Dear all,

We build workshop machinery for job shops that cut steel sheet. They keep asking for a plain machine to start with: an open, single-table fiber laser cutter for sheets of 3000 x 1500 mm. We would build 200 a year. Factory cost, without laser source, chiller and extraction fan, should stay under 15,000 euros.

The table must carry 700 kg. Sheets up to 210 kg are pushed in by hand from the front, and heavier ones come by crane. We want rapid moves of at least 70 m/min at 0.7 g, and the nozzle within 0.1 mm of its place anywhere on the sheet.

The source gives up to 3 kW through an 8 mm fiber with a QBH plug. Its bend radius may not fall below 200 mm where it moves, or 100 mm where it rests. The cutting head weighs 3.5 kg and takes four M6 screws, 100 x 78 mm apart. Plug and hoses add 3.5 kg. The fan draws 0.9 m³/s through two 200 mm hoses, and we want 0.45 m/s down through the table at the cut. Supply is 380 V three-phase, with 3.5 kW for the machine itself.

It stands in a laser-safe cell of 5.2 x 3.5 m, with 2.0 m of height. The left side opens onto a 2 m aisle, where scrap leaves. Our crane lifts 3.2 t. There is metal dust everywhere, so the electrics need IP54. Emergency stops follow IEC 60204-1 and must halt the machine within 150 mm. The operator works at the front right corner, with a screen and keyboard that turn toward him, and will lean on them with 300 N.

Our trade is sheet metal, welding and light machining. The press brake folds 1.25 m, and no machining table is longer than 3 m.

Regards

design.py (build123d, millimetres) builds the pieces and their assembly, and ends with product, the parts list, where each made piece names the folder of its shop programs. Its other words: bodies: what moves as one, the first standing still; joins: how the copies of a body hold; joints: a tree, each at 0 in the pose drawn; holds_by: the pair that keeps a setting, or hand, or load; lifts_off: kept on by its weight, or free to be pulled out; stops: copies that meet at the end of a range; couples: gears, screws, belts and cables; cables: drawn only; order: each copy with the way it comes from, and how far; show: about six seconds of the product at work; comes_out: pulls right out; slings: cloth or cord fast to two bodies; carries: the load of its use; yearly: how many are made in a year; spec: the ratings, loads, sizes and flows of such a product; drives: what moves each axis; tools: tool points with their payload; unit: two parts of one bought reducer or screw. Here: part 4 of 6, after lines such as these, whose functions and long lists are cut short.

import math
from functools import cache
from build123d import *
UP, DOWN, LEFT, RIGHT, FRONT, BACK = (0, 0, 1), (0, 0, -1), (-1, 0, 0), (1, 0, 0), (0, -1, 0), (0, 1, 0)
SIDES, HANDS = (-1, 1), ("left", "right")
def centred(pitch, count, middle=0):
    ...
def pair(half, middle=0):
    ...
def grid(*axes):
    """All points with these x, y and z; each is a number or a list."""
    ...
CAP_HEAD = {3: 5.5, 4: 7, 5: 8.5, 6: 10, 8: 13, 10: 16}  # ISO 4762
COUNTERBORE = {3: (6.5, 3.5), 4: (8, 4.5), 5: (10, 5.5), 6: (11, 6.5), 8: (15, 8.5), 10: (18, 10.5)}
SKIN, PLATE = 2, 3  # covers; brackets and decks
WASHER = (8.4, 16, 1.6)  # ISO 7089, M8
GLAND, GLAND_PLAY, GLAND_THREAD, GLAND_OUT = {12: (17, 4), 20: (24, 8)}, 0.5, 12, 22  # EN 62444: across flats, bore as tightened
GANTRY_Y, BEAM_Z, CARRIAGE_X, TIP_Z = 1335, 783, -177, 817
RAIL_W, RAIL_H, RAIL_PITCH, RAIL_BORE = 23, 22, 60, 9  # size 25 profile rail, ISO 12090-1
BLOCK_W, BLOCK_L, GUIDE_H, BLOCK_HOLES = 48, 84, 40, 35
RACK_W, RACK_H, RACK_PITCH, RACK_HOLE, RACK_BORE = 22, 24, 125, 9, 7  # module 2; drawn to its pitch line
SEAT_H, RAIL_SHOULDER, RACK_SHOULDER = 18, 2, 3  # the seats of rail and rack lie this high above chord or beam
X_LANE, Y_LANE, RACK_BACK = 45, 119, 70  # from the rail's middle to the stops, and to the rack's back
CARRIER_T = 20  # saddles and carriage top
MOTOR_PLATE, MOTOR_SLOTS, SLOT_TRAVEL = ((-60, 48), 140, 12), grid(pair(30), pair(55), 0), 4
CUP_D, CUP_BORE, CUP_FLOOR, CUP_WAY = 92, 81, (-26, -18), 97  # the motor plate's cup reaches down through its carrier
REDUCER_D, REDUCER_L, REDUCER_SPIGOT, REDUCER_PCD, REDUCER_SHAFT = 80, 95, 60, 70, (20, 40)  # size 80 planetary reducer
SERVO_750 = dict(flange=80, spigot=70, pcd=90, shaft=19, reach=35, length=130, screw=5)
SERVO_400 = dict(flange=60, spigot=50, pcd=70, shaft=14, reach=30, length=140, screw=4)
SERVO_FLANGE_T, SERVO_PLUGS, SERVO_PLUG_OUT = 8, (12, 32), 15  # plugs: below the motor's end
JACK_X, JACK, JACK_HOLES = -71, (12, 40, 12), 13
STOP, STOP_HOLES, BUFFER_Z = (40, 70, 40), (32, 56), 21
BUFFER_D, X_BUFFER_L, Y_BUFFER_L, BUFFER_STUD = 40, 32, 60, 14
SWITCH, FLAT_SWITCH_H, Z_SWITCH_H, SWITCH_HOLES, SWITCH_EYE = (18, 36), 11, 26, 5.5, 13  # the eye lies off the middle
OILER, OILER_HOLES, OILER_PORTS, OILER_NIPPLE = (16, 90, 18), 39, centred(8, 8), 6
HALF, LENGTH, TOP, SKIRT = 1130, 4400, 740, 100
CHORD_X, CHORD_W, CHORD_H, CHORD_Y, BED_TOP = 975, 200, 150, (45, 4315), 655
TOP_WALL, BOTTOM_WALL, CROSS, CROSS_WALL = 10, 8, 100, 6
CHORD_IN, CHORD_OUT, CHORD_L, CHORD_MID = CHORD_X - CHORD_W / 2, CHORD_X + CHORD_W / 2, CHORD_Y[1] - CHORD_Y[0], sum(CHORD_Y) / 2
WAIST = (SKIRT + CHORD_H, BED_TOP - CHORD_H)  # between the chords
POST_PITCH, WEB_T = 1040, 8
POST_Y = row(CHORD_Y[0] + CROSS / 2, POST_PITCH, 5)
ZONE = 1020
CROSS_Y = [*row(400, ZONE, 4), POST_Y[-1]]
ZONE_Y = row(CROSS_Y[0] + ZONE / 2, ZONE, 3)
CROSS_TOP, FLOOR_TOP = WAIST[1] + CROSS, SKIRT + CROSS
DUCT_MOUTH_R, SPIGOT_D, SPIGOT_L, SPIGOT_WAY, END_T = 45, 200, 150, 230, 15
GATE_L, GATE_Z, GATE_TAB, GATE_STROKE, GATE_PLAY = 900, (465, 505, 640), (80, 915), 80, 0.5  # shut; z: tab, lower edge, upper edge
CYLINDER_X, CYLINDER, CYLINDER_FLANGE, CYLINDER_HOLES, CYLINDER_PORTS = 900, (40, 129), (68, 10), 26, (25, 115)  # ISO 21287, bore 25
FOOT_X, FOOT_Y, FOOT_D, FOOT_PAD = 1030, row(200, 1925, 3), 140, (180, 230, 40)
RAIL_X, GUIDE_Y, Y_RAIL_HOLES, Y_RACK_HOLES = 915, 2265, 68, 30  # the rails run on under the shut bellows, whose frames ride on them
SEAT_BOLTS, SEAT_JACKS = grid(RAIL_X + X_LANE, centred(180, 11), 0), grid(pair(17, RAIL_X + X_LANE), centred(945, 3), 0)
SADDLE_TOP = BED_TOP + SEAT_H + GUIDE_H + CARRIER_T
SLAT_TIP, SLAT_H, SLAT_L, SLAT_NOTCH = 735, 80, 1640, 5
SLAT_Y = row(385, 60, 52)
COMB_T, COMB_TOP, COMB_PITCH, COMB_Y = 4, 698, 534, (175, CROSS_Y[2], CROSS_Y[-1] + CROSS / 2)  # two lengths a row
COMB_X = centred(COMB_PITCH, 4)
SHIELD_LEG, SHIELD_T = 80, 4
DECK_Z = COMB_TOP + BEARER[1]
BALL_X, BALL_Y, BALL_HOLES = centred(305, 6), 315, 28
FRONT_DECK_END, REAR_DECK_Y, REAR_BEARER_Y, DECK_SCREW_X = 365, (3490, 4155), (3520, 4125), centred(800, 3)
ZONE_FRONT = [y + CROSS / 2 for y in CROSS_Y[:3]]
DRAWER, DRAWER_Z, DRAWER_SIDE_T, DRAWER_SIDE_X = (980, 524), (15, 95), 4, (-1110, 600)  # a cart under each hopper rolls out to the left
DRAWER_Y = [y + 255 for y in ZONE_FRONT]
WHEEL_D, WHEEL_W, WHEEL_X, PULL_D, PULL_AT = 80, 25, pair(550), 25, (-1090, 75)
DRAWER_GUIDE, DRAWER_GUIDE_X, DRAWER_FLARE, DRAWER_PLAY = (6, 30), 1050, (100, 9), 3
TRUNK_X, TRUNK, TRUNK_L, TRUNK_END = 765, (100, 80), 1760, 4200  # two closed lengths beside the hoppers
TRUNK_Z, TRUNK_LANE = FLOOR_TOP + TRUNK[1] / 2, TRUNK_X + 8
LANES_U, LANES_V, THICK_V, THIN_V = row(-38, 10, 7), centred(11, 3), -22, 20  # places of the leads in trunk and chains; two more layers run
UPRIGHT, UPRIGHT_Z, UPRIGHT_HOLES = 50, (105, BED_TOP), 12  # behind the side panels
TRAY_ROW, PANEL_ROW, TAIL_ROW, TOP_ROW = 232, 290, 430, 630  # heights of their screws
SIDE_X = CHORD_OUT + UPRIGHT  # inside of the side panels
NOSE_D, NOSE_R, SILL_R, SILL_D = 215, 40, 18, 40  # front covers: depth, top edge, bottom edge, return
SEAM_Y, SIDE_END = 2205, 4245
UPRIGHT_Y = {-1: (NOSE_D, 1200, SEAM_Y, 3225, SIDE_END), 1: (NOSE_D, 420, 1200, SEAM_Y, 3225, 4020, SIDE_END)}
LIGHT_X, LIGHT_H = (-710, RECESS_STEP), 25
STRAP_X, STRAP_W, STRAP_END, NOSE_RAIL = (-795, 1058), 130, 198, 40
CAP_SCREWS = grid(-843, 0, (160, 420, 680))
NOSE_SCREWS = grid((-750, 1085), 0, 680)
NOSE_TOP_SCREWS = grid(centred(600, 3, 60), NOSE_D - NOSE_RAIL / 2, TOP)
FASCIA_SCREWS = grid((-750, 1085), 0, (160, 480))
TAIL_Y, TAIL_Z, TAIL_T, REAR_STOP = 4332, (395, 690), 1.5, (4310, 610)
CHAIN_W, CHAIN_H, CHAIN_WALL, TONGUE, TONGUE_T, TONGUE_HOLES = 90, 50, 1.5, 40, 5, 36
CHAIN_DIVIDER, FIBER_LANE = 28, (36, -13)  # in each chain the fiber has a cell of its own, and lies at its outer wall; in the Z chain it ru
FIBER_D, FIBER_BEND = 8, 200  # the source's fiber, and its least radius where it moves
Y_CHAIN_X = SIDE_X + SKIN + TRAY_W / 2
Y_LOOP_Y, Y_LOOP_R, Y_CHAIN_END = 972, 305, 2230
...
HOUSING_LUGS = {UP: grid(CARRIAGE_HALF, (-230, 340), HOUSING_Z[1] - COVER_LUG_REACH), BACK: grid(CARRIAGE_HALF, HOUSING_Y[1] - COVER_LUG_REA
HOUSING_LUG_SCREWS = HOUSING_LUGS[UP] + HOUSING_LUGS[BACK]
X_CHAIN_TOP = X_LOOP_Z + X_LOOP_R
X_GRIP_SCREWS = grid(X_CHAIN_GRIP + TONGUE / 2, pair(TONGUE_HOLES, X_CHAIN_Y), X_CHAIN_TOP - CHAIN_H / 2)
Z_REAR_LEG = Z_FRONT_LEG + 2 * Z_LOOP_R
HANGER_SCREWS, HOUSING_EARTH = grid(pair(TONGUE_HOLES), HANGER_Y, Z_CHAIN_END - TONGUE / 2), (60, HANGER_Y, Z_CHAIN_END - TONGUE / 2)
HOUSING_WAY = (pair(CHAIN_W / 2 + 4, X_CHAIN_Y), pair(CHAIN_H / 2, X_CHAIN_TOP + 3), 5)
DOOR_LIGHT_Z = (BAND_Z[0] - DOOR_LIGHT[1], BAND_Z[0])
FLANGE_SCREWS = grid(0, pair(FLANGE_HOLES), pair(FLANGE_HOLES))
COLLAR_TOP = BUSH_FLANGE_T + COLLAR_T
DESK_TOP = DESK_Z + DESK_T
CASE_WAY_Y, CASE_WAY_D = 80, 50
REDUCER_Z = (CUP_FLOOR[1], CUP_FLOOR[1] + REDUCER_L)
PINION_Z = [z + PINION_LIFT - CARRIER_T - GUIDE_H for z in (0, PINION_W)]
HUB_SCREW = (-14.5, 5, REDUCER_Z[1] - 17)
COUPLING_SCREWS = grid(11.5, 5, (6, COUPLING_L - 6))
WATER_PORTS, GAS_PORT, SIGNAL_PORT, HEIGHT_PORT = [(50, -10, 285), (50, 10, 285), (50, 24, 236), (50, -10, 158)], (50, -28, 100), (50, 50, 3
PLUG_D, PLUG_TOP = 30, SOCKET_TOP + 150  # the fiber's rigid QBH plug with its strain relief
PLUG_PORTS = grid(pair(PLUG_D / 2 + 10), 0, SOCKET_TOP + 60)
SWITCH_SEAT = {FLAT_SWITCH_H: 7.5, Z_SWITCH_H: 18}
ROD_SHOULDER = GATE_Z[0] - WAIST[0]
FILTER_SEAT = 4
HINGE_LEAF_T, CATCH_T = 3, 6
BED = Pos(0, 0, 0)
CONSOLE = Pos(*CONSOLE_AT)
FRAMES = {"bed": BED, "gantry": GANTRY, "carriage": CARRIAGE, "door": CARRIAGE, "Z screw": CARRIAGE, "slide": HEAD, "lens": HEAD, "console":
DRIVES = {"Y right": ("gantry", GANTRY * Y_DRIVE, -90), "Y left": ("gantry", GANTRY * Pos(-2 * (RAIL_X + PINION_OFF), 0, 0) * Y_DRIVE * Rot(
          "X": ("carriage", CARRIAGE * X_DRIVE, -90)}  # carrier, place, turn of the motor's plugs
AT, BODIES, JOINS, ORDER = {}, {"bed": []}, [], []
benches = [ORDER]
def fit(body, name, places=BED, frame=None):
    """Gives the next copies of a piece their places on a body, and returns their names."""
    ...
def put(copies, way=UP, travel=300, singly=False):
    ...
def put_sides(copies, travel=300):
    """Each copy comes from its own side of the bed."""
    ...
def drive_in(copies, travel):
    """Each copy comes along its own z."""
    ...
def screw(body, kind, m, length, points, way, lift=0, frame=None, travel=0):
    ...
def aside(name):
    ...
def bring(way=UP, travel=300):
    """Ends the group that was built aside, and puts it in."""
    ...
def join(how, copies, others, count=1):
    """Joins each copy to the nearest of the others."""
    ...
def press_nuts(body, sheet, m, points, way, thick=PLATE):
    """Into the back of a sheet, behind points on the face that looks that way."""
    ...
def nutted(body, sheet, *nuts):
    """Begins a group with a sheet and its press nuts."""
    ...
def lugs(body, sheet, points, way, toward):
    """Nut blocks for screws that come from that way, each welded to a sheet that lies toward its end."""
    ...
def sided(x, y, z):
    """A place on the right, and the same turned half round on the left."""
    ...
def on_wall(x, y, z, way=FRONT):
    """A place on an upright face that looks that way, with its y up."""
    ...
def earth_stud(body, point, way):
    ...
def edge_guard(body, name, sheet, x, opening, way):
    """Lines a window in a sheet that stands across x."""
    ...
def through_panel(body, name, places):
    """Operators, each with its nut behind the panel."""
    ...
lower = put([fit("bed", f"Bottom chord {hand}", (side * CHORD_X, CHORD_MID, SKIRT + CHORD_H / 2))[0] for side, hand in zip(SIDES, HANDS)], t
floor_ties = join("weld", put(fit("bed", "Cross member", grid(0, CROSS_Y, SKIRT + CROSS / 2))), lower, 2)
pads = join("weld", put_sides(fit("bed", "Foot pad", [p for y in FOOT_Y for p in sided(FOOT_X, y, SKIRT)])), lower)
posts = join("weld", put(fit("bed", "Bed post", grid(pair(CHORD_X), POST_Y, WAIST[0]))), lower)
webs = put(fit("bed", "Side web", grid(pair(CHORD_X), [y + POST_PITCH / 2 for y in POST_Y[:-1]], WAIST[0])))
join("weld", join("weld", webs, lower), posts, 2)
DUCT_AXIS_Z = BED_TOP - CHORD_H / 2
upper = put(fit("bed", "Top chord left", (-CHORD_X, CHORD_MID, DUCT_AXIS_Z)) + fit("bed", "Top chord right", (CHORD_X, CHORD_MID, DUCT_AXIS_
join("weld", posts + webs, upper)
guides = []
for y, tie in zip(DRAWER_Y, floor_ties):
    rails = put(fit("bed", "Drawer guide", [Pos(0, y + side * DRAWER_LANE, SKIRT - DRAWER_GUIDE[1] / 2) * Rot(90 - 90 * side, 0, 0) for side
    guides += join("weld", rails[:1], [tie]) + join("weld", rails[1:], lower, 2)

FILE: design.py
drawer_stops = put(fit("bed", "Drawer stop", grid(DRAWER_SIDE_X[1], DRAWER_Y, SKIRT - DRAWER_GUIDE[1] / 2)), DOWN, 50)
join("weld", drawer_stops, guides, 2)
trunks = put(fit("bed", "Cable trunk", grid(TRUNK_X, (BULKHEAD_Y + PLATE, TRUNK_END - TRUNK_L), TRUNK_Z)))
JOINS.extend([trunk, tie, "weld"] for trunk, under in zip(trunks, (floor_ties[:2], floor_ties[2:4])) for tie in under)
ties = put(fit("bed", "Cross member", grid(0, CROSS_Y[:-1], WAIST[1] + CROSS / 2)) + fit("bed", "Rear member", (0, CROSS_Y[-1], WAIST[1] + CROSS / 2)))
join("weld", ties, upper, 2)
for k, y in enumerate(ZONE_FRONT):
    rear = y + ZONE - CROSS
    wall = join("weld", put(fit("bed", "Hopper wall", (0, y, 0)), UP, 600), [floor_ties[k], ties[k]], 2)
    flanks = join("weld", put(fit("bed", "Hopper plate", sided(0, (y + PLATE + rear) / 2, 0)), UP, 600), [*wall, ties[k + 1]], 2)
    slope = put(fit("bed", "Hopper slope", Location((0, rear - SLOPE_Z[1] + SLOPE_Z[0], SLOPE_Z[0]), (45, 0, 0))), UP, 600)
    join("weld", slope, [*flanks, ties[k + 1]], 3)
bay_floor = join("weld", put(fit("bed", "Bay floor", (0, 0, BAY_FLOOR_Z)), FRONT, 400), lower, 2)
bulkhead = nutted("bed", fit("bed", "Bulkhead", (0, BULKHEAD_Y, 0)), (6, at(BACKPLATE_SCREWS, y=BULKHEAD_Y), FRONT))
bring(FRONT, 400)
join("weld", bulkhead, upper + bay_floor + trunks[:1], 4)
shell = join("weld", nutted("bed", fit("bed", "Cabinet shell"), (5, at(CABINET_SCREWS, y=CABINET_Y), FRONT, SKIN)), bay_floor + bulkhead, 2)
bring(FRONT, 400)
join("weld", put(fit("bed", "Cabinet roof", (0, 0, CABINET_TOP)), FRONT, 400), shell + bulkhead, 2)
for name, y, under in (("Front carrier", COMB_Y[0], ties[:2]), ("Rear carrier", COMB_Y[1], ties[3:])):
    join("weld", put(fit("bed", name, grid(COMB_X, y, CROSS_TOP))), under, 2)
front_combs, rear_combs = ([f"{name} carrier-{k + 1}" for k in range(len(COMB_X))] for name in ("Front", "Rear"))
join("weld", put(fit("bed", "Front bearer", (0, BALL_Y, COMB_TOP))), front_combs, 4)
join("weld", put(fit("bed", "Rear bearer", grid(0, REAR_BEARER_Y, COMB_TOP)) + fit("bed", "Rear sill", (0, REAR_DECK_Y[1], COMB_TOP))), rear_combs, 4)
front_rail = join("weld", put(fit("bed", "Front rail", (0, CHORD_Y[0] - FRONT_RAIL_D / 2, DUCT_AXIS_Z)), FRONT), upper, 2)
join("weld", put(fit("bed", "Nose rail", (0, NOSE_D - NOSE_RAIL / 2, COMB_TOP + NOSE_RAIL / 2))), front_combs[1:], 3)
join("weld", put(fit("bed", "Bellows anchor", grid(pair(CHORD_X), NOSE_D, BED_TOP))), upper)
for name, x in zip(("Left rib", "Right rib"), STRAP_X):
    join("weld", nutted("bed", fit("bed", name, (x, 0, 0)), (5, strap_screws(x), FRONT)), front_rail)
    bring(FRONT)
caps = join("weld", put(fit("bed", "Duct cap", grid(pair(CHORD_X), CHORD_Y[1], DUCT_AXIS_Z)), BACK), upper)
join("weld", put(fit("bed", "Exhaust spigot", grid(pair(CHORD_X), CHORD_Y[1] + END_T, DUCT_AXIS_Z)), BACK), caps)
for side in SIDES:
    uprights = put(fit("bed", "Upright", [sided(SIDE_X - UPRIGHT / 2, y, UPRIGHT_Z[0])[side > 0] for y in UPRIGHT_Y[side]]), (side, 0, 0))
    join("weld", join("weld", uprights, lower), upper)
LINK_AT = (CONSOLE_AT[1], CONSOLE_AT[2] + LINK_Z)
bracket = join("weld", put(fit("bed", "Console bracket", (CHORD_OUT, *LINK_AT)), RIGHT), lower)
join("weld", put(fit("bed", "Bracket plate", (BRACKET_END - FLANGE_T, *LINK_AT)), RIGHT), bracket)
FEET = grid(pair(FOOT_X), FOOT_Y, 0)
put(fit("bed", "Foot nut", at(FEET, z=SKIRT - FOOT_PAD[2] - 21.5)), DOWN, 25)
put(fit("bed", "Levelling foot", FEET), DOWN, 70)

# ---- zone gates and their cylinders; they come in from the rear, between hoppers and chords, and their screws and nuts through the webs' hand openings
GATES = {}
for number, y in enumerate(ZONE_Y, 1):
    for side, hand, frame in zip(SIDES, HANDS, sided(0, y, 0)):
        body, base, lowered = f"gate {number} {hand}", frame * Pos(CYLINDER_X, 0, WAIST[0]), WAIST[0] + 10 - GATE_Z[0]
        ORDER.append({"put": fit(body, "Zone gate", BED, frame), "path": [[0, 0, lowered], [-side * 45, 0, 0], [0, LENGTH, 0]]})
        GATES[body] = fit("bed", "Gate cylinder", base) + fit(body, "Gate piston", BED, base)
        ORDER.append({"put": GATES[body], "path": [[0, side * 70, 0], [-side * 48, 0, 0], [0, LENGTH, 0]]})
        for copies, rise in ((fit("bed", "Cap screw M6x16", grid(0, pair(CYLINDER_HOLES), CYLINDER_FLANGE[1]), base), 100),
                             (fit(body, "Gate nut", (0, 0, ROD_SHOULDER + PLATE), base), -100)):
            ORDER.append({"put": copies, "path": [[0, 0, 18], [side * 40, 0, 0], [0, -130, 0], [0, 0, rise], [side * 400, 0, 0]]})

# ---- Y seats, guides, racks and stops. The bars are levelled on their set screws and lined up with an autocollimator; then the grout is poured and the bolts are tightened.
Y_SEAT_Z, SEAT_JACK_L = BED_TOP + SEAT_H, 20
seats = [(side, end, sided(0, y, BED_TOP)[side > 0]) for side in SIDES for end, y in zip(SIDES, SEAT_Y)]
for side, end, frame in seats:
    aside(f"seat {side} {end}")
    bar = put(fit("bed", "Seat bar A" if side * end < 0 else "Seat bar B", frame), travel=0)
    screw("bed", "Set", 8, SEAT_JACK_L, SEAT_JACKS, UP, SEAT_JACK_L, frame)
    bring()
    screw("bed", "Cap", 8, 30, SEAT_BOLTS, UP, SEAT_TOP, frame)
    grout = fit("bed", "Grout", frame)
    ORDER.append({"put": join("glue", grout, [*bar, upper[side > 0]], 2), "in_place": "poured"})


def guide(body, rail_name, seat, holes, block_body, block_name, stations, m, length, under_head, block_length, shift):
    """A rail with its blocks and screws; the blocks are slid aside for the screws under them."""
    way, along = (FRAMES[body] * seat).z_axis.direction, (FRAMES[body] * seat).y_axis.direction
    blocks = fit(block_body, block_name, [seat * Pos(0, y, 0) for y in stations], FRAMES[body])
    put(fit(body, rail_name, seat) + blocks, way, 150)
    hidden = [y for y in centred(RAIL_PITCH, holes) if any(abs(y - station) < (block_length + CAP_HEAD[m]) / 2 for station in stations)]
    for ys in ([y for y in centred(RAIL_PITCH, holes) if y not in hidden], hidden):
        screw(body, "Cap", m, length, placed(seat, grid(0, ys, under_head)), way)
    benches[-1][-1]["aside"] = {block: [round(v, 3) for v in along * shift] for block in blocks}


for side in SIDES:
    guide("bed", "Y rail", Pos(side * RAIL_X, GUIDE_Y, Y_SEAT_Z), Y_RAIL_HOLES, "gantry", "Guide block", [GANTRY_Y + y - GUIDE_Y for y in Y_BLOCK_Y], 6, 20, RAIL_H - RAIL_BORE, BLOCK_L, 150)
y_racks = put(fit("bed", "Y rack", sided(RAIL_X + RACK_BACK, GUIDE_Y, Y_SEAT_Z)))
screw("bed", "Cap", 6, 25, grid(pair(RAIL_X + RACK_BACK + RACK_HOLE), centred(RACK_PITCH, Y_RACK_HOLES, GUIDE_Y), Y_SEAT_Z), UP, RACK_H - RACK_BORE)


def stops(body, frames, switches, buffer_name):
    put(fit(body, "Stop block", frames))
    screw(body, "Cap", 10, 40, [p for f in frames for p in placed(f, STOP_FEET)], UP, STOP[2] - COUNTERBORE[10][1])
    buffers = drive_in(fit(body, buffer_name, [f * facing([(0, 0, BUFFER_Z)], FRONT)[0] for f in frames]), BUFFER_STUD + 4)
    put(fit(body, "Limit switch", switches))
    screw(body, "Cap", 3, 16, [p for f in switches for p in placed(f, SWITCH_FEET)], UP, SWITCH_SEAT[FLAT_SWITCH_H])
    return buffers


y_buffers = stops("bed", Y_STOPS + [Pos(-2 * (RAIL_X + Y_LANE), 0, 0) * f for f in Y_STOPS], Y_SWITCHES, "Y buffer")

# ---- control cabinet and service panels; their plates are built on the bench
join("press", drive_in(fit("bed", "Cable bush", facing([(LIGHT_LEAD[0], CHORD_Y[0], LIGHT_LEAD[1])], BACK)), 50), front_rail)
for k, y in ((0, FEED_Y - 2 * POST_PITCH), (2, FEED_Y), (3, GAS_WAY_Y)):
    edge_guard("bed", "Web guard", [webs[len(POST_Y) - 1 + k]], CHORD_X + WEB_T / 2, (pair(0, y), pair(0, FEED_Z), 0), RIGHT)
join("press", put(fit("bed", "Trunk entry", on_wall(TRUNK_X, BULKHEAD_Y, TRUNK_Z)), FRONT, 20), bulkhead)
for gland, nut, side, points in (("Cable gland", "Gland nut", 1, CONSOLE_GLANDS), ("Small gland", "Small gland nut", 1, SWITCH_GLANDS), ("Small gland", "Small gland nut", -1, [LIGHT_GLAND])):
    drive_in(fit("bed", gland, facing(points, (side, 0, 0))), GLAND_THREAD + 2)
    ORDER.append({"put": fit("bed", nut, facing(points, (-side, 0, 0), SKIN)), "path": [[-side * 200, 0, 0], [0, -600, 0]]})
backplate = nutted("bed", fit("bed", "Backplate", (0, BACKPLATE_Y, 0)), (4, BAY_SCREWS + DUCT_SCREWS, FRONT), (6, [BAY_EARTH], FRONT))
earth_stud("bed", BAY_EARTH, FRONT)
join("press", put(fit("bed", "Standoff", facing(BOARD_POSTS, FRONT, -PLATE)), BACK, 20), backplate)
put([fit("bed", name, on_wall(x, BACKPLATE_Y, BAY_Z))[0] for name, x in BAY_UNITS] + fit("bed", "Wire duct", on_wall(0, BACKPLATE_Y, DUCT_Z)), FRONT)
screw("bed", "Cap", 4, 10, BAY_SCREWS, FRONT, PLATE)
screw("bed", "Cap", 4, 8, DUCT_SCREWS, FRONT, SKIN)
put(fit("bed", "Interface board", on_wall(BOARD_AT[0], BACKPLATE_Y + PLATE - STANDOFF, BOARD_AT[1])), FRONT)
screw("bed", "Cap", 3, 6, BOARD_POSTS, FRONT, STANDOFF - PLATE + BOARD[2])
put(fit("bed", "Backplate spacer", facing(BACKPLATE_SCREWS, BACK, PLATE)), BACK, 20)
bring(FRONT, 500)
screw("bed", "Cap", 6, 20, BACKPLATE_SCREWS, FRONT)
join("glue", put(fit("bed", "Door gasket", (0, CABINET_Y - GASKET_T, 0)), FRONT), shell)
nutted("bed", fit("bed", "Cabinet door", (0, CABINET_DOOR_Y, 0)), (4, FILTER_SCREWS, FRONT, SKIN), (6, [DOOR_EARTH], BACK, SKIN))
earth_stud("bed", DOOR_EARTH, BACK)
put([fit("bed", name, on_wall(x, CABINET_DOOR_Y, z))[0] for name, (x, z) in (("Fan", FAN_AT), ("Exit filter", FILTER_AT))], FRONT, 60)
screw("bed", "Cap", 4, 10, FILTER_SCREWS, FRONT, FILTER_SEAT, travel=30)
bring(FRONT)
screw("bed", "Button", 5, 12, CABINET_SCREWS, FRONT)

earth_stud("bed", EARTH_AT, DOWN)
nutted("bed", fit("bed", "Service plate", (0, SERVICE_Y, 0)), (4, GAS_SCREWS, BACK), (6, [SERVICE_EARTH], FRONT))
earth_stud("bed", SERVICE_EARTH, FRONT)
put([fit("bed", name, on_wall(x, SERVICE_FACE, GAS_Z, BACK))[0] for name, x in GAS_UNITS], BACK)
screw("bed", "Cap", 4, 10, GAS_SCREWS, BACK, PLATE, travel=100)
bring(BACK)
for name, (x, *_) in HUNG.items():
    holes = unit_holes(x, GAS_Z, HANGER_UNIT_H, SERVICE_FACE)
    nutted("bed", fit("bed", "Hanger plate", (x, SERVICE_Y, 0)), (4, holes, BACK))
    put(fit("bed", name, on_wall(x, SERVICE_FACE, GAS_Z, BACK)), BACK)
    screw("bed", "Cap", 4, 10, holes, BACK, PLATE)
    bring(BACK)
screw("bed", "Cap", 6, 10, REAR_SCREWS, BACK, PLATE)

# ---- spark shields and slats, which lie loose
shield_z = CROSS_TOP + CROSS / 2 - 1.5 * CROSS_WALL * (2 - math.sqrt(2)) + SHIELD_T * math.sqrt(2)  # its peak, as it lies on the tube's round corners
for y in CROSS_Y[:-1]:
    shields = fit("bed", "Spark shield", [Location(p, (-135, 0, 0)) for p in grid(centred(COMB_PITCH, 3), y, shield_z)])
    ORDER.append({"put": join("rests", shields, ties), "path": [[0, 0, 20], [0, math.copysign(40, COMB_Y[1] - y), 0], [0, 0, 300]]})
slats = put(fit("bed", "Slat", grid(0, SLAT_Y, SLAT_TIP - SLAT_H)))
for slat, y in zip(slats, SLAT_Y):
    join("rests", [slat], front_combs if y < COMB_Y[1] else rear_combs, len(COMB_X))

# ---- gantry; every screw on gantry, carriage, slide and pinions goes in with medium thread locker
y_strikers = []
for side, name in zip(SIDES, ("Saddle left", "Saddle right")):
    aside(name.lower())
    put(fit("gantry", name), travel=0)
    y_strikers += put(fit("gantry", "Striker", grid(side * (RAIL_X + Y_LANE), Y_STRIKER_Y, -RISER_H - CARRIER_T)), DOWN, 50)
    screw("gantry", "Cap", 8, 30, scale_x(Y_STRIKER_SCREWS, side), UP, -COUNTERBORE[8][1])
    bring()
screw("gantry", "Cap", 6, 20, [p for x in pair(RAIL_X) for y in Y_BLOCK_Y for p in block_holes(x, y, -RISER_H)], UP, -COUNTERBORE[6][1])
aside("beam")
beam = put(fit("gantry", "Beam"), travel=0)
risers = put(fit("gantry", "Riser", grid(pair(RISER_X), 0, 0)), DOWN, 60)
screw("gantry", "Cap", 8, 55, at(both(BEAM_BOLTS), z=-RISER_H), DOWN, -COUNTERBORE[8][1])
bring()
screw("gantry", "Cap", 8, 80, both(LIP_BOLTS), UP, BEAM_LIP[1])
screw("gantry", "Cap", 8, 65, both(HEEL_BOLTS), UP)
join("press", put(fit("gantry", "Dowel", at(both(DOWELS), z=BEAM_LIP[1] - 80)), UP, 90), risers)
ALONG_BEAM, ON_BEAM_FRONT = Rot(0, 0, 90), Plane((0, 0, FRONT_RAIL_Z), x_dir=UP, z_dir=FRONT).location
for seat in (Pos(0, TOP_RAIL_Y, SEAT_Z) * ALONG_BEAM, ON_BEAM_FRONT):
    guide("gantry", "X rail", seat, X_RAIL_HOLES, "carriage", "Guide block", [-CARRIAGE_X - x for x in X_BLOCK_X], 6, 20, RAIL_H - RAIL_BORE, BLOCK_L, 300)
x_rack = put(fit("gantry", "X rack", Pos(0, RACK_Y, SEAT_Z) * ALONG_BEAM))
screw("gantry", "Cap", 6, 30, grid(centred(RACK_PITCH, X_RACK_HOLES), RACK_Y + RACK_HOLE, SEAT_Z), UP, RACK_H - RACK_BORE)
x_buffers = stops("gantry", X_STOPS, X_SWITCHES, "X buffer")
earth_stud("gantry", BEAM_EARTH, BACK)
for side, name in zip(SIDES, ("Beam end left", "Beam end right")):
    put(fit("gantry", name, (side * BEAM_HALF, 0, 0)), (side, 0, 0))
    screw("gantry", "Cap", 6, 20, at(BEAM_PORTS, x=side * COVER_X[1]), (side, 0, 0), -COUNTERBORE[6][1])

# ---- carriage and Z axis
aside("carriage deck")
deck = put(fit("carriage", "Carriage deck"), travel=0)
x_strikers = put(fit("carriage", "Striker", [Pos(x, TOP_RAIL_Y + X_LANE, DECK_TOP - CARRIER_T) * ALONG_BEAM for x in X_STRIKER_X]), DOWN, 50)
screw("carriage", "Cap", 8, 30, X_STRIKER_SCREWS, UP, -COUNTERBORE[8][1])
earth_stud("carriage", DECK_EARTH, UP)
bring()
screw("carriage", "Cap", 6, 20, TOP_BLOCK_SCREWS, UP, -COUNTERBORE[6][1])
carriage_face = put(fit("carriage", "Carriage face"), FRONT)
join("press", drive_in(fit("carriage", "Deck pin", facing(DECK_PINS, FRONT, -FACE_T - PIN_DEPTH)), 45), deck)
screw("carriage", "Cap", 6, 20, FRONT_BLOCK_SCREWS, FRONT, CARRIER_T - FACE_T - COUNTERBORE[6][1])
screw("carriage", "Cap", 6, 30, DECK_SCREWS, FRONT, -COUNTERBORE[6][1])
for x in Z_RAIL_X:
    guide("carriage", "Z rail", on_wall(x, FACE_Y, Z_RAIL_Z), Z_RAIL_HOLES, "slide", "Z block", [TIP_Z - BEAM_Z + z - Z_RAIL_Z for z in Z_BLOCK_Z], 4, 16, Z_RAIL - 5, Z_BLOCK[1], -60)
put(fit("carriage", "Z limit switch", Z_SWITCHES) + fit("carriage", "Z pan"), FRONT)
screw("carriage", "Cap", 3, 25, [p for f in Z_SWITCHES for p in placed(f, SWITCH_FEET)], FRONT, SWITCH_SEAT[Z_SWITCH_H])
screw("carriage", "Button", 4, 10, PAN_SCREWS, FRONT, SKIN)
SCREW_AXIS, NUT_AT = Pos(0, SCREW_Y, 0), (0, SCREW_Y - OPTIC_Y, NUT_Z + NUT_HOUSING[2] / 2)
aside("ball screw")
ball_screw, ball_nut = fit("Z screw", "Ball screw", SCREW_AXIS), fit("slide", "Ball nut", NUT_AT)
put(ball_screw + ball_nut, travel=0)
put(fit("slide", "Nut housing", (*NUT_AT[:2], NUT_Z)), DOWN, 220)

screw("slide", "Cap", 5, 20, square(NUT_PCD, NUT_AT[2], NUT_AT[:2]), UP, NUT_FLANGE)
z_buffers = fit("carriage", "Z buffer", grid(0, SCREW_Y, (BF_Z + BF_L, BK_Z - Z_BUFFER_L)))
put(z_buffers[:1], DOWN, 80)
put(z_buffers[1:], UP, 120)
supports = put(fit("carriage", "Free support", (0, SCREW_Y, BF_Z)), DOWN, 40) + fit("carriage", "Fixed support", (0, SCREW_Y, BK_Z))
fixed_bearing = fit("Z screw", "Fixed bearing", (0, SCREW_Y, BK_Z))
put(supports[1:] + fixed_bearing, UP, 80)
JOINS.extend([buffer, support_copy, "glue"] for buffer, support_copy in zip(z_buffers, supports))
bring(FRONT)
screw("carriage", "Cap", 6, 45, SUPPORT_SCREWS, FRONT, SUPPORT_SEAT)
COUPLING_AT = Pos(0, SCREW_Y, COUPLING_Z) * Rot(0, 0, 180)
coupling = put(fit("Z screw", "Coupling", COUPLING_AT))
join("press", drive_in(fit("carriage", "Locating pin", facing(MOUNT_PINS, UP, -PIN_DEPTH)), 20), carriage_face)
put(fit("carriage", "Z motor mount"))
screw("carriage", "Cap", 6, 25, MOUNT_SCREWS, UP, MOUNT[2])
Z_MOTOR_AT = Pos(0, SCREW_Y, Z_MOTOR_Z) * Rot(0, 0, 90)
z_motor = put(fit("carriage", "Z servo", Z_MOTOR_AT) + fit("Z screw", "Z servo rotor", Z_MOTOR_AT))
screw("carriage", "Cap", 4, 20, square(SERVO_400["pcd"], Z_MOTOR_Z, (0, SCREW_Y)), UP, SERVO_FLANGE_T)
screw("Z screw", "Cap", 3, 12, placed(COUPLING_AT, COUPLING_SCREWS), FRONT)
join("clamp", coupling, ball_screw + z_motor[1:], 2)
aside("Z slide")
z_slide = put(fit("slide", "Z slide"), travel=0)
join("press", drive_in(fit("slide", "Locating pin", facing(HEAD_PINS, FRONT, PIN_OUT - 2 * PIN_DEPTH)), 25), z_slide)
z_bellows = put(fit("carriage", "Pleated bellows Z", (0, CURTAIN_Y, 0)), DOWN, 40)
screw("slide", "Button", 4, 10, CURTAIN_SCREWS, DOWN, LIP_T)
put(fit("slide", "Height amplifier", on_wall(AMPLIFIER_SCREWS[0][0], HEAD_BACK, AMPLIFIER_Z)), FRONT, 40)
screw("slide", "Cap", 4, 10, AMPLIFIER_SCREWS, FRONT, PLATE)
bring(FRONT)
screw("carriage", "Button", 4, 8, CURTAIN_FEET, DOWN)
screw("slide", "Cap", 4, 25, Z_BLOCK_SCREWS, FRONT, -Z_BLOCK_SEAT)
screw("slide", "Cap", 5, 16, NUT_HOUSING_HOLES, FRONT, -COUNTERBORE[5][1])
nutted("slide", fit("slide", "Chain mast"), (5, MAST_TONGUE_SCREWS, FRONT))
bring(FRONT)
screw("slide", "Cap", 5, 16, MAST_SCREWS, FRONT, PLATE)
head = put(fit("slide", "Cutting head") + fit("lens", "Focus lens", (0, 0, LENS_Z)), FRONT)
screw("slide", "Cap", 6, 16, HEAD_HOLES, FRONT, HEAD_LUG - COUNTERBORE[6][1], travel=150)

for body, points in (("gantry", both([Y_OILER])), ("carriage", [X_OILER])):
    put(fit(body, "Oil distributor", points))
    screw(body, "Cap", 4, 25, [p for point in points for p in placed(Pos(*point), OILER_FEET)], UP, OILER[2])

# ---- the three drive units
UNITS = {}
for unit, (carrier, frame, turn) in DRIVES.items():
    pinion_body, rotor_body, motor_at = f"{unit} pinion", f"{unit} rotor", Pos(0, 0, REDUCER_Z[1])
    aside(f"{unit} drive")
    gears = put(fit(carrier, "Reducer", BED, frame) + fit(pinion_body, "Reducer output", BED, frame) + fit(rotor_body, "Reducer input", BED, frame), travel=0)
    put(fit(carrier, "Motor plate", BED, frame), DOWN, 100)
    screw(carrier, "Cap", 6, 16, square(REDUCER_PCD, CUP_FLOOR[0]), DOWN, frame=frame)
    pinion = put(fit(pinion_body, "Pinion", BED, frame), DOWN, 50)
    put(fit(pinion_body, "Pinion washer", (0, 0, PINION_Z[0] - PLATE), frame), DOWN, 20)
    screw(pinion_body, "Cap", 6, 16, [(0, 0, PINION_Z[0])], DOWN, PLATE, frame)
    motor = put(fit(carrier, "Servo", motor_at * Rot(0, 0, turn), frame) + fit(rotor_body, "Servo rotor", motor_at, frame), UP, 60)
    screw(carrier, "Cap", 5, 20, square(SERVO_750["pcd"], REDUCER_Z[1]), UP, SERVO_FLANGE_T, frame)
    screw(rotor_body, "Cap", 4, 14, [HUB_SCREW], BACK, frame=frame, travel=60)
    join("clamp", gears[2:], motor[1:])
    bring()
    put(fit(carrier, "Slot washer", at(MOTOR_SLOTS, z=MOTOR_PLATE[2]), frame), UP, 20)
    screw(carrier, "Cap", 8, 30, MOTOR_SLOTS, UP, MOTOR_PLATE[2] + WASHER[2], frame)
    put(fit(carrier, "Jack block", (JACK_X, 0, 0), frame), UP, 40)
    screw(carrier, "Cap", 5, 20, JACK_FEET, UP, JACK[2], frame)
    screw(carrier, "Cap", 6, 25, [(JACK_X, 0, JACK[2] / 2)], LEFT, JACK[0] / 2, frame)
    UNITS[unit] = dict(pinion=pinion[0], motor=motor, output=gears[1], input=gears[2])

# ---- bellows, gantry covers and chains
FRONT_BELLOWS_L, REAR_BELLOWS_L = GANTRY_Y + SADDLE_Y[0] - NOSE_D, CHORD_Y[1] - GANTRY_Y - SADDLE_Y[1]
LEFT_BELLOWS_L, RIGHT_BELLOWS_L = (BEAM_HALF - CARRIAGE_HALF - side * CARRIAGE_X for side in SIDES)
y_bellows = put([copy for name, y0, y1 in (("front", NOSE_D, GANTRY_Y + SADDLE_Y[0]), ("rear", GANTRY_Y + SADDLE_Y[1], CHORD_Y[1]))
                 for copy in fit("gantry", f"Pleated bellows {name}", [on_wall(-CHORD_X, y0, SADDLE_TOP, BACK), on_wall(CHORD_X, y1, SADDLE_TOP)], BED)], UP, 500)
Y_LIP_X = [x for middle in pair(CHORD_X) for x in pair(Y_LIP_HOLES, middle)]
screw("bed", "Button", 5, 10, grid(Y_LIP_X, (NOSE_D - LIP / 2, CHORD_Y[1] + LIP / 2), SADDLE_TOP), UP, LIP_T)
screw("gantry", "Button", 5, 10, grid(Y_LIP_X, SADDLE_Y[1] - LIP / 2, -RISER_H), UP, LIP_T)
put(fit("gantry", "Apron", grid(pair(CHORD_X), 0, LIP_T - RISER_H)))
screw("gantry", "Button", 5, 12, grid(Y_LIP_X, SADDLE_Y[0] + LIP / 2, APRON_TOP), UP)
x_bellows = put(fit("carriage", "Pleated bellows left", Plane.YZ.offset(-BEAM_HALF - CARRIAGE_X).location) + fit("carriage", "Pleated bellows right", Plane.YZ.offset(CARRIAGE_HALF).location), UP, 500)
screw("gantry", "Button", 5, 10, grid(pair(BEAM_HALF + LIP / 2), X_LIP_Y, DECK_TOP), UP, LIP_T)
screw("carriage", "Button", 5, 10, grid(pair(CARRIAGE_HALF - LIP / 2), X_LIP_Y, DECK_TOP), UP, LIP_T)

tray = nutted("gantry", fit("gantry", "X tray", (0, X_CHAIN_Y, X_TRAY_Z)), (5, X_TONGUE_SCREWS, UP), (6, [X_TRAY_EARTH], DOWN), *[(4, LID_SCREWS[side], (0, side, 0)) for side in SIDES])
join("weld", put(fit("gantry", "Tray arm", grid(ARM_X, 0, 0)), DOWN, 100), tray)
for way, points in TRAY_WALL_SCREWS.items():
    lugs("gantry", tray, points, way, UP)
earth_stud("gantry", X_TRAY_EARTH, DOWN)
for name, (way, points) in zip(("Motor hood wall", "Cover step"), TRAY_WALL_SCREWS.items()):
    put(fit("gantry", name), BACK)
    screw("gantry", "Button", 5, 10, points, way, SKIN)
edge_guard("gantry", "Step guard", ["Cover step-1"], COVER_STEP_X + SKIN, STEP_WAY, RIGHT)
bring(BACK)
screw("gantry", "Cap", 6, 16, ARM_SCREWS, BACK, ARM_T)
put(fit("gantry", "Duct lid"))
for side in SIDES:
    screw("gantry", "Button", 4, 8, LID_SCREWS[side], (0, side, 0), SKIN)
aside("left end cover")
plate = put(fit("gantry", "Cover plate left", (-BOX_IN, 0, 0)), travel=0)
for name in ("End cover left", "Motor hood"):
    join("weld", put(fit("gantry", name), RIGHT), plate)
bring(LEFT)
aside("chain box")
plate = put(fit("gantry", "Cover plate right", (COVER_X[1], 0, 0)), travel=0)
for way, points in END_COVER_SCREWS.items():
    lugs("gantry", plate, points, way, RIGHT)
press_nuts("gantry", plate, 6, [BOX_EARTH], LEFT, SKIN)
box = join("weld", put(fit("gantry", "Chain box"), RIGHT), plate)
press_nuts("gantry", join("weld", put(fit("gantry", "Y chain shelf"), DOWN, 100), box), 5, Y_GRIP_SCREWS, UP)
join("weld", put(fit("gantry", "Box lid")), box)
edge_guard("gantry", "Box guard", plate, COVER_X[1], BOX_WAY, LEFT)
earth_stud("gantry", BOX_EARTH, LEFT)
through_panel("gantry", "Signal lamp", [Pos(*LAMP_AT, BOX_TOP)])
bring(RIGHT)
for side in SIDES:
    screw("gantry", "Button", 5, 10, scale_x(COVER_SCREWS, side), (side, 0, 0), SKIN)
put(fit("gantry", "End cover right"), UP, 500)
for way, points in END_COVER_SCREWS.items():
    screw("gantry", "Cover", 5, 10, points, way, SKIN)

Z_LOOP = Plane((0, Z_FRONT_LEG + Z_LOOP_R, Z_LOOP_Z), x_dir=DOWN, z_dir=FRONT).location
aside("Z housing")
roof = put(fit("carriage", "Housing roof"), travel=0)
hanger = join("weld", put(fit("carriage", "Chain hanger"), DOWN, 100), roof)
join("weld", put(fit("carriage", "Fiber rest"), FRONT, 100), roof)
press_nuts("carriage", hanger, 5, HANGER_SCREWS, BACK)
press_nuts("carriage", hanger, 6, [HOUSING_EARTH], BACK)
for toward, points in HOUSING_LUGS.items():
    lugs("carriage", roof, points, RIGHT, toward)
left_wall = join("weld", put(fit("carriage", "Housing wall left"), LEFT), roof)
press_nuts("carriage", left_wall, 4, HINGE_SCREWS[1], LEFT, SKIN)
press_nuts("carriage", join("weld", put(fit("carriage", "X chain shelf"), LEFT), left_wall), 5, X_GRIP_SCREWS, UP)
edge_guard("carriage", "Housing guard", left_wall, -CARRIAGE_HALF, HOUSING_WAY, RIGHT)
earth_stud("carriage", HOUSING_EARTH, BACK)
z_chain = put(fit("carriage", "Plastic drag chain Z", Z_LOOP), UP, 200)
benches[-1].append({"put": fit("carriage", "Button screw M5x12", facing(HANGER_SCREWS, BACK, TONGUE_T)), "path": [[0, 20, 0], [0, 0, -600]]})
bring(UP, 600)
aside("housing side")
put(fit("carriage", "Housing wall right"), travel=0)
catch = put(fit("carriage", "Door catch", (CARRIAGE_HALF, CATCH_SCREWS[0][1], CATCH_Z)), LEFT, 50)
screw("carriage", "Cover", 4, 8, CATCH_SCREWS, RIGHT, SKIN)
bring(RIGHT)
for way, points in ((LEFT, scale_x(HOUSING_SCREWS, -1)), (RIGHT, HOUSING_SCREWS + HOUSING_LUG_SCREWS)):
    screw("carriage", "Cover", 5, 10, points, way, SKIN)
X_LOOP = Pos(X_LOOP_X, X_CHAIN_Y, X_LOOP_Z)
Y_LOOP = Plane((Y_CHAIN_X, Y_LOOP_Y, Y_LOOP_Z), x_dir=BACK, z_dir=UP).location
CHAINS = {"Y": (Y_LOOP_R, Y_CHAIN_END - Y_LOOP_Y, GANTRY_Y + Y_CHAIN_GRIP - Y_LOOP_Y), "X": (X_LOOP_R, X_CHAIN_END - X_LOOP_X, CARRIAGE_X + X_CHAIN_GRIP - X_LOOP_X),
          "Z": (Z_LOOP_R, Z_LOOP_Z - Z_CHAIN_END, Z_LOOP_Z - TIP_Z + BEAM_Z - MAST_Z[1])}  # radius, fixed run, moving run
x_chain = fit("gantry", "Plastic drag chain X", X_LOOP)
ORDER.append({"put": x_chain, "in_place": "threaded"})  # laid in link by link
screw("gantry", "Button", 5, 12, X_TONGUE_SCREWS, UP, TONGUE_T)
screw("carriage", "Button", 5, 12, X_GRIP_SCREWS, UP, TONGUE_T)
screw("slide", "Button", 5, 12, MAST_TONGUE_SCREWS, FRONT, TONGUE_T, travel=200)
door = nutted("door", fit("door", "Door"), (4, HINGE_SCREWS[-1], LEFT, SKIN))
pane = join("glue", put(fit("door", "Door pane"), BACK, 100), door)
join("glue", put(fit("door", "Door light", on_wall(SIGHT_X, HOUSING_Y[0] + SKIN, sum(DOOR_LIGHT_Z) / 2)), FRONT, 20), pane)
bring(FRONT)
for z in HINGE_Z:
    put(fit("carriage", "Hinge leaf", (*HINGE_AXIS, z)) + fit("door", "Door leaf", (*HINGE_AXIS, z)), LEFT, 50)
for side, body in zip(SIDES, ("door", "carriage")):
    screw(body, "Button", 4, 8, HINGE_SCREWS[side], LEFT, HINGE_LEAF_T)

# ---- bed covers and decks
PANEL_X = SIDE_X + SKIN / 2
for side, hand in zip(SIDES, HANDS):
    panels = put([fit("bed", f"{hand.capitalize()} {end} panel", (side * PANEL_X, 0, 0))[0] for end in ("front", "rear")], (side, 0, 0))
    skirts = panels if side < 0 else put([fit("bed", name, (PANEL_X, 0, 0))[0] for name in ("Front skirt", "Rear skirt")], RIGHT)
    for sheets, names, z, turn in ((panels, ("Front trim", "Top trim"), TOP, 180), (skirts, ("Front trim", "Bottom trim"), SKIRT, 0)):
        spin = Rot(0, 0, 180 if (side > 0) != bool(turn) else 0) * Rot(0, turn, 0)
        for sheet, name in zip(sheets, names):
            join("glue", put(fit("bed", name, Pos(side * HALF, sum(TRIM_Y[name]) / 2, z) * spin), (side, 0, 0), 40), [sheet])
y_tray = nutted("bed", fit("bed", "Y tray", Y_TRAY_AT), (5, HOOD_SCREWS, RIGHT), (5, Y_TONGUE_SCREWS, UP), (6, [Y_TRAY_EARTH], UP))
press_nuts("bed", join("weld", put(fit("bed", "Hood end"), BACK, 50), y_tray), 5, HOOD_ENTRY_SCREWS, BACK, SKIN)
earth_stud("bed", Y_TRAY_EARTH, UP)
bring(RIGHT)

screw("bed", "Button", 5, 10, Y_TRAY_SCREWS, RIGHT, PLATE)
for side, levels in ((-1, PANEL_ROWS[-1]), (1, (TRAY_ROW, *PANEL_ROWS[1]))):
    screw("bed", "Button", 5, 8, [p for p in side_holes(side, NOSE_D, SIDE_END, levels) if p not in Y_TRAY_SCREWS], (side, 0, 0))
y_chain = fit("gantry", "Plastic drag chain Y", Y_LOOP, BED)
ORDER.append({"put": y_chain, "in_place": "threaded"})
screw("bed", "Button", 5, 12, Y_TONGUE_SCREWS, UP, TONGUE_T)
screw("gantry", "Button", 5, 12, Y_GRIP_SCREWS, UP, TONGUE_T)
put(fit("bed", "Hood entry", on_wall(*HOOD_LINES[1], BACK)), BACK, 50)
screw("bed", "Cap", 5, 25, HOOD_ENTRY_SCREWS, BACK, HOOD_ENTRY[2])
put(fit("bed", "Chain hood"), UP, 200)
screw("bed", "Button", 5, 8, HOOD_SCREWS, RIGHT, TAIL_T)
aside("tail")
tail = put(fit("bed", "Tail cover"), travel=0)
join("weld", put_sides(fit("bed", "Tail cheek left", (-PANEL_X, 0, 0)) + fit("bed", "Tail cheek right", (PANEL_X, 0, 0)), 50), tail)
through_panel("bed", "Stop button", facing([(SKIN_X, *REAR_STOP)], RIGHT))
bring(BACK)
for side in SIDES:
    screw("bed", "Button", 5, 8, side_holes(side, SIDE_END, LENGTH, (TAIL_ROW, TOP_ROW)), (side, 0, 0))
put_sides(fit("bed", "Cheek", grid(pair(PANEL_X), 0, 0)))
for side in SIDES:
    screw("bed", "Button", 5, 8, side_holes(side, 0, NOSE_D), (side, 0, 0))
join("glue", put(fit("bed", "Front light", on_wall(sum(LIGHT_X) / 2, SKIN + PLATE, LIGHT_LEAD[1])), FRONT, 50), front_rail)
for side, name, screws in ((-1, "Corner cap", CAP_SCREWS), (1, "Nose cover", NOSE_SCREWS)):
    aside(name.lower())
    cover = put(fit("bed", name), travel=0)
    join("weld", put(fit("bed", "Cheek frame", (side * (SKIN_X + PLATE / 2), 0, 0)), (side, 0, 0), 50), cover)
    bring(FRONT)
    screw("bed", "Cover", 5, 10, screws, FRONT)
screw("bed", "Cover", 5, 8, NOSE_TOP_SCREWS, UP)
put(fit("bed", "Fascia"), FRONT)
screw("bed", "Cover", 5, 10, FASCIA_SCREWS, FRONT)
put(fit("bed", "Front deck", (0, BALL_Y, DECK_Z)) + fit("bed", "Rear deck", (0, REAR_DECK_Y[0], DECK_Z)))
screw("bed", "Button", 5, 12, grid(DECK_SCREW_X, REAR_BEARER_Y, DECK_Z), UP, PLATE)
put(fit("bed", "Ball transfer", grid(BALL_X, BALL_Y, DECK_Z + PLATE)))
screw("bed", "Button", 5, 12, grid(BALL_SCREW_X, BALL_Y, DECK_Z), UP, PLATE + SKIN)

# ---- scrap carts
DRAWERS, WHEELS = {}, {}
for number, y in enumerate(DRAWER_Y, 1):
    body, frame = f"drawer {number}", Pos(0, y, 0)
    aside(body)
    pan = put(fit(body, "Scrap drawer", BED, frame), travel=0)
    DRAWERS[body] = [put(fit(body, "Drawer side", (0, side * (DRAWER[1] + DRAWER_SIDE_T) / 2, 0), frame), (0, side, 0), 50)[0] for side in SIDES]
    join("weld", DRAWERS[body], pan)
    join("weld", put(fit(body, "Drawer pull", (PULL_AT[0], 0, PULL_AT[1]), frame), UP, 50), DRAWERS[body], 2)
    for side in SIDES:
        for hub in facing(grid(WHEEL_X, side * DRAWER[1] / 2, WHEEL_D / 2), (0, -side, 0)):
            wheel = f"wheel {len(WHEELS) + 1}"
            WHEELS[wheel] = (body, frame * hub)
            put(fit(body, "Wheel axle", hub, frame) + fit(wheel, "Drawer wheel", hub, frame), (0, -side, 0), 30)
            drive_in(fit(body, "Axle nut", hub * Pos(0, 0, -DRAWER_SIDE_T) * Rot(180, 0, 0), frame), 15)
    bring(LEFT, 1800)

# ---- console
aside("console link")
link_flange = put(fit("bed", "Link flange", (BRACKET_END, *LINK_AT)), travel=0)
join("weld", put(fit("bed", "Console link", (0, 0, LINK_Z), CONSOLE), RIGHT, 50), link_flange)
join("weld", put(fit("bed", "Link sleeve", (BRACKET_END + FLANGE_T, *LINK_AT)), RIGHT), link_flange)
bring(RIGHT, 100)
screw("bed", "Cap", 6, 20, placed(Pos(BRACKET_END, *LINK_AT), FLANGE_SCREWS), RIGHT, FLANGE_T)
elbow = put(fit("bed", "Elbow", BED, CONSOLE), RIGHT, 100)
screw("bed", "Cap", 6, 12, grid(LINK_SCREW_X, 0, ELBOW[0][1]), DOWN, -COUNTERBORE[6][1], CONSOLE)
stop_pin = fit("bed", "Stop pin", Pos(STOP_PIN_AT) * Pos(0, 0, COLLAR_TOP - STOP_PIN[1]), CONSOLE)
join("press", put(fit("bed", "Swivel bush", BED, CONSOLE) + stop_pin, UP, 60), elbow)
SCREEN_AT = SCREEN_PLANE.location
aside("console post")
spindle = put(fit("console", "Swivel spindle"), travel=0)
collar = join("weld", put(fit("console", "Post collar", (0, 0, BUSH_FLANGE_T)), UP, 30), spindle)
post = join("weld", put(fit("console", "Console post", (0, 0, COLLAR_TOP)), UP, 30), collar)
desk = join("weld", put(fit("console", "Keyboard tray", (0, 0, DESK_Z)), UP, 30), post)
stand = join("weld", put(fit("console", "Screen stand"), UP, 30), desk)
join("weld", put(fit("console", "Stand rib", grid(pair((LINK - POST_WALL) / 2), 0, DESK_TOP)), FRONT), desk + stand, 2)
join("weld", put(fit("console", "Screen back", SCREEN_AT), SCREEN_PLANE.z_dir, 30), stand)
bring(UP, 100)
friction_screw = drive_in(fit("bed", "Friction screw", facing([(0, GROOVE_D / 2, GROOVE_Z)], BACK, FRICTION_L), CONSOLE), FRICTION_L)
drive_in(fit("bed", "Friction nut", facing([(0, SLEEVE / 2, GROOVE_Z)], BACK), CONSOLE), 10)
join("press", put(fit("console", "Case entry", SCREEN_AT * Pos(0, CASE_WAY_Y, SKIN - SCREEN[2])), SCREEN_PLANE.z_dir, 30), ["Screen back-1"])
join("glue", put(fit("console", "Case gasket", SCREEN_AT), SCREEN_PLANE.z_dir, 30), ["Screen back-1"])
aside("screen")
BEHIND = -SCREEN_PLANE.z_dir
face = put(fit("console", "Screen face", SCREEN_AT), travel=0)
join("weld", put(fit("console", "Case boss", [SCREEN_AT * Pos(x, y, CASE_EDGE) for x, y, _ in CASE_BOSSES]), BEHIND, 50), face)
join("weld", put(fit("console", "Screen rim", [SCREEN_AT * Pos(0, SCREEN[1] / 2, 0) * Rot(0, 0, turn) for turn in (0, 180)]), BEHIND, 50, singly=True), face)
join("glue", put(fit("console", "Display", SCREEN_AT * Pos(0, DISPLAY_Y, 0)), BEHIND, 60), face)
join("glue", put(fit("console", "Screen bezel", SCREEN_AT), SCREEN_PLANE.z_dir, 20), face)
for name, xs in (("Stop button", BUTTON_X[:1]), ("Selector", BUTTON_X[1:2]), ("Push button", BUTTON_X[2:])):
    through_panel("console", name, [SCREEN_AT * Pos(x, BUTTON_Y, 0) for x in xs])
bring(SCREEN_PLANE.z_dir, 100)
screw("console", "Button", 4, 10, at(CASE_BOSSES, z=-SCREEN[2]), DOWN, frame=CONSOLE * SCREEN_AT)
join("rests", put(fit("console", "Keyboard", (*KEYBOARD_AT, DESK_TOP)) + fit("console", "Mouse", (*MOUSE_AT, DESK_TOP)), UP, 30), desk)


# ================================================================ cables and hoses; their plugs, glands' seals and ties are left out
FIBER_CLIMB = 24  # degrees of the fiber's slope in the chain box
# In the Z housing the fiber is at rest between the ends of two chains: radius; x of the first corner, the corners between, z of the last
FIBER_SWEEP, FIBER_CORNERS = 115, (-65, (-20, 405, 335), (160, 190, 395), 600)
UNDER_TRAY, OVER_X_MOTOR = X_TRAY_Z - 44, 520  # heights at which leads pass


def via(body, *points, frame=None):
    """Corners of a lead on one body; a fourth number is that corner's radius."""
    frame = FRAMES[body] if frame is None else frame
    return [(body, (frame * Pos(*p[:3])).position, p[3] if len(p) > 3 else None) for p in points]


def lead(d, finish, corners):
    """A cable through corners, each rounded to four diameters or to its own radius."""
    def mark(body, point, way):
        if not through or (point - Vector(through[-1][1])).length > 1:
            through.append([body, [round(v, 1) for v in point], [round(v, 3) for v in way]])

    through, points = [], [c[1] for c in corners]
    runs = [b - a for a, b in zip(points, points[1:])]
    mark(corners[0][0], points[0], runs[0].normalized())
    for k, (body, point, radius) in enumerate(corners[1:-1]):
        before, after = runs[k].normalized(), runs[k + 1].normalized()
        half = math.radians(before.get_angle(after)) / 2
        if half < 0.01:
            mark(body, point, before)
            continue
        room = [runs[i].length * (1 if i in (0, len(runs) - 1) else 0.5) for i in (k, k + 1)]
        reach = radius * math.tan(half) if radius else min(4 * d * math.tan(half), *room)
        mark(body, point - before * reach, before)
        if reach > 60:
            mark(body, point + (after - before).normalized() * reach * math.tan(half / 2), (before + after).normalized())
        mark(body, point + after * reach, after)
    mark(corners[-1][0], points[-1], runs[-1].normalized())
    return {"d": d, "finish": finish, "through": through}


def in_chain(axis, fixed, moving, loop, u, v):
    radius, lower_run, upper_run = CHAINS[axis]
    r, frame = radius - v, FRAMES[fixed] * loop
    return via(fixed, (lower_run, u, -r), (-r, u, -r, r), frame=frame) + via(moving, (-r, u, r, r), (upper_run, u, r), frame=frame)


def from_unit(name, slot, u=0, v=0, x=None):
    """Down from a unit of the cabinet through a slot of the wire duct."""
    y = BACKPLATE_Y - 36 + u / 2
    if name == "board":
        x, z = BOARD_AT[0] + slot * DUCT_SLOT_PITCH, BOARD_AT[1] - 30
        return via("bed", (x, BACKPLATE_Y + PLATE - STANDOFF - BOARD[2], z), (x, y, z), (x, y, DUCT_Z + v))
    if name == "earth":
        return via("bed", (BAY_EARTH[0], BACKPLATE_Y - EARTH_RING, BAY_EARTH[2] - EARTH_RING), *grid(BAY_EARTH[0], y, (DUCT_Z + 36, DUCT_Z + v)))
    x = (BAY[name][0] if x is None else x) + slot * DUCT_SLOT_PITCH
    return via("bed", (x, y, BAY_Z - BAY[name][2] / 2), (x, y, DUCT_Z + v))


def out_of_duct(start, side=1):
    _, y, z = start[-1][1]
    return start + via("bed", (side * (DUCT[0] / 2 + 10), y, z))


def to_trunk(name, slot, u, v, x=None):
    """From a unit of the cabinet through the entry plate into the trunk."""
    start = from_unit(name, slot, u, min(v, LANES_V[-1] + 6), x)
    return out_of_duct(start) + via("bed", (TRUNK_LANE + u, start[-1][1].Y, TRUNK_Z + v))


def to_rear(name, slot, u, v, x, y, z):
    """Through both trunks, under the service plates, and up to a point behind them."""
    return to_trunk(name, slot, u, v) + via("bed", (TRUNK_LANE + u, y, TRUNK_Z + v), (x, y, TRUNK_Z + v), (x, y, z))


def to_tray(start, u, v):
    """Out between the two trunks, and through the side wall under the hood."""
    ahead = -200 if start[-1][1].Y < FEED_Y else 30
    return start + via("bed", (TRUNK_LANE + u, FEED_Y + ahead, TRUNK_Z + v), (TRUNK_LANE + u, FEED_Y + u, FEED_Z + v), (Y_CHAIN_X + u, FEED_Y + u, FEED_Z + v))


def into_y_chain(u, v):
    return via("bed", (Y_CHAIN_X + u, Y_CHAIN_END + 50, Y_LOOP_Z - Y_LOOP_R + v)) + in_chain("Y", "bed", "gantry", Y_LOOP, -u, v)


def along_tray(y, u, v):
    """Down to its lane under the hood, and round the Y chain."""
    return via("bed", (Y_CHAIN_X + u, y, Y_LOOP_Z - Y_LOOP_R + v, FIBER_BEND)) + into_y_chain(u, v)


def out_of_y_chain(y, u, v):
    return (Y_CHAIN_X + u, y, Y_CHAIN_TOP - v)


def round_x_chain(u, v, end=-35, bend=None):
    return in_chain("X", "gantry", "carriage", X_LOOP, u, v) + via("carriage", (end, X_CHAIN_Y + u, X_CHAIN_TOP - v, bend))


def to_carriage(u, v, end=-35):
    """Up the chain box, along the duct behind the beam and round the X chain."""
    return via("gantry", (*out_of_y_chain(X_CHAIN_Y + u, u, v), 50), (Y_CHAIN_X + u, X_CHAIN_Y + u, X_LOOP_Z - X_LOOP_R + v, 50)) + round_x_chain(u, v, end)


def to_head(lane, *port):
    return (via("carriage", *grid(-100, (Z_REAR_LEG + 65, Z_REAR_LEG), OVER_X_MOTOR), (lane, Z_REAR_LEG, OVER_X_MOTOR)) + in_chain("Z", "carriage", "slide", Z_LOOP, lane, 0)
            + via("slide", (lane, Z_FRONT_LEG - OPTIC_Y, MAST_Z[1] - TONGUE), *port))


def fiber_way():
    """From the hood's end straight into the head. It rolls in the outer lane of each chain."""
    (x, y, z), (u, v), (corner_x, *corners, corner_z) = HOOD_LINES[2], FIBER_LANE, FIBER_CORNERS
    low, high = Y_CHAIN_TOP - v, X_LOOP_Z - X_LOOP_R + v
    climb = (high - low) / math.tan(math.radians(FIBER_CLIMB))
    return (via("bed", (x, y + HOOD_ENTRY[2], z), (x, y - 200, z, FIBER_BEND)) + along_tray(y - 700, u, v)
            + via("gantry", (*out_of_y_chain(X_CHAIN_Y + u, u, v), FIBER_BEND), (Y_CHAIN_X + u - climb, X_CHAIN_Y + u, high, FIBER_BEND))
            + round_x_chain(u, v, corner_x, FIBER_SWEEP) + via("carriage", *[(*p, FIBER_SWEEP) for p in (*corners, (0, Z_REAR_LEG - v, corner_z))])
            + in_chain("Z", "carriage", "slide", Z_LOOP, 0, v)[1:] + via("slide", (0, 0, PLUG_TOP)))


def water_ways(lanes):
    """In through the fiber's plug, the collimator and the focus unit, and back."""
    (first, second, third, last), (plug_in, plug_out), loop = WATER_PORTS, PLUG_PORTS, WATER_PORTS[1][2] + 30
    ends = [to_head(-24, (-50, 0, 490), (-50, 0, plug_in[2]), plug_in), to_head(24, (68, last[1], 480), (68, last[1], 230), (*last[:2], 200), last)]
    ways = [via("bed", (x, y + HOOD_ENTRY[2], z), (x, y - 200, z)) + along_tray(y - 700, u, v) + to_carriage(u, v) + end for (x, y, z), (u, v), end in zip(HOOD_LINES, lanes, ends)]
    return ways + [via("slide", plug_out, (first[0], 0, plug_out[2]), (*first[:2], 370), first),
                   via("slide", second, (*second[:2], loop), (second[0] + 25, third[1], loop), (second[0] + 25, third[1], third[2] + 60), (*third[:2], third[2] + 25), third)]


def oil_port(oiler, k, z):
    """A distributor's nipple, and the point above it at that height."""
    x, y, foot = oiler
    return grid(x, y + OILER_PORTS[k], (foot + OILER[2] + OILER_NIPPLE, z))
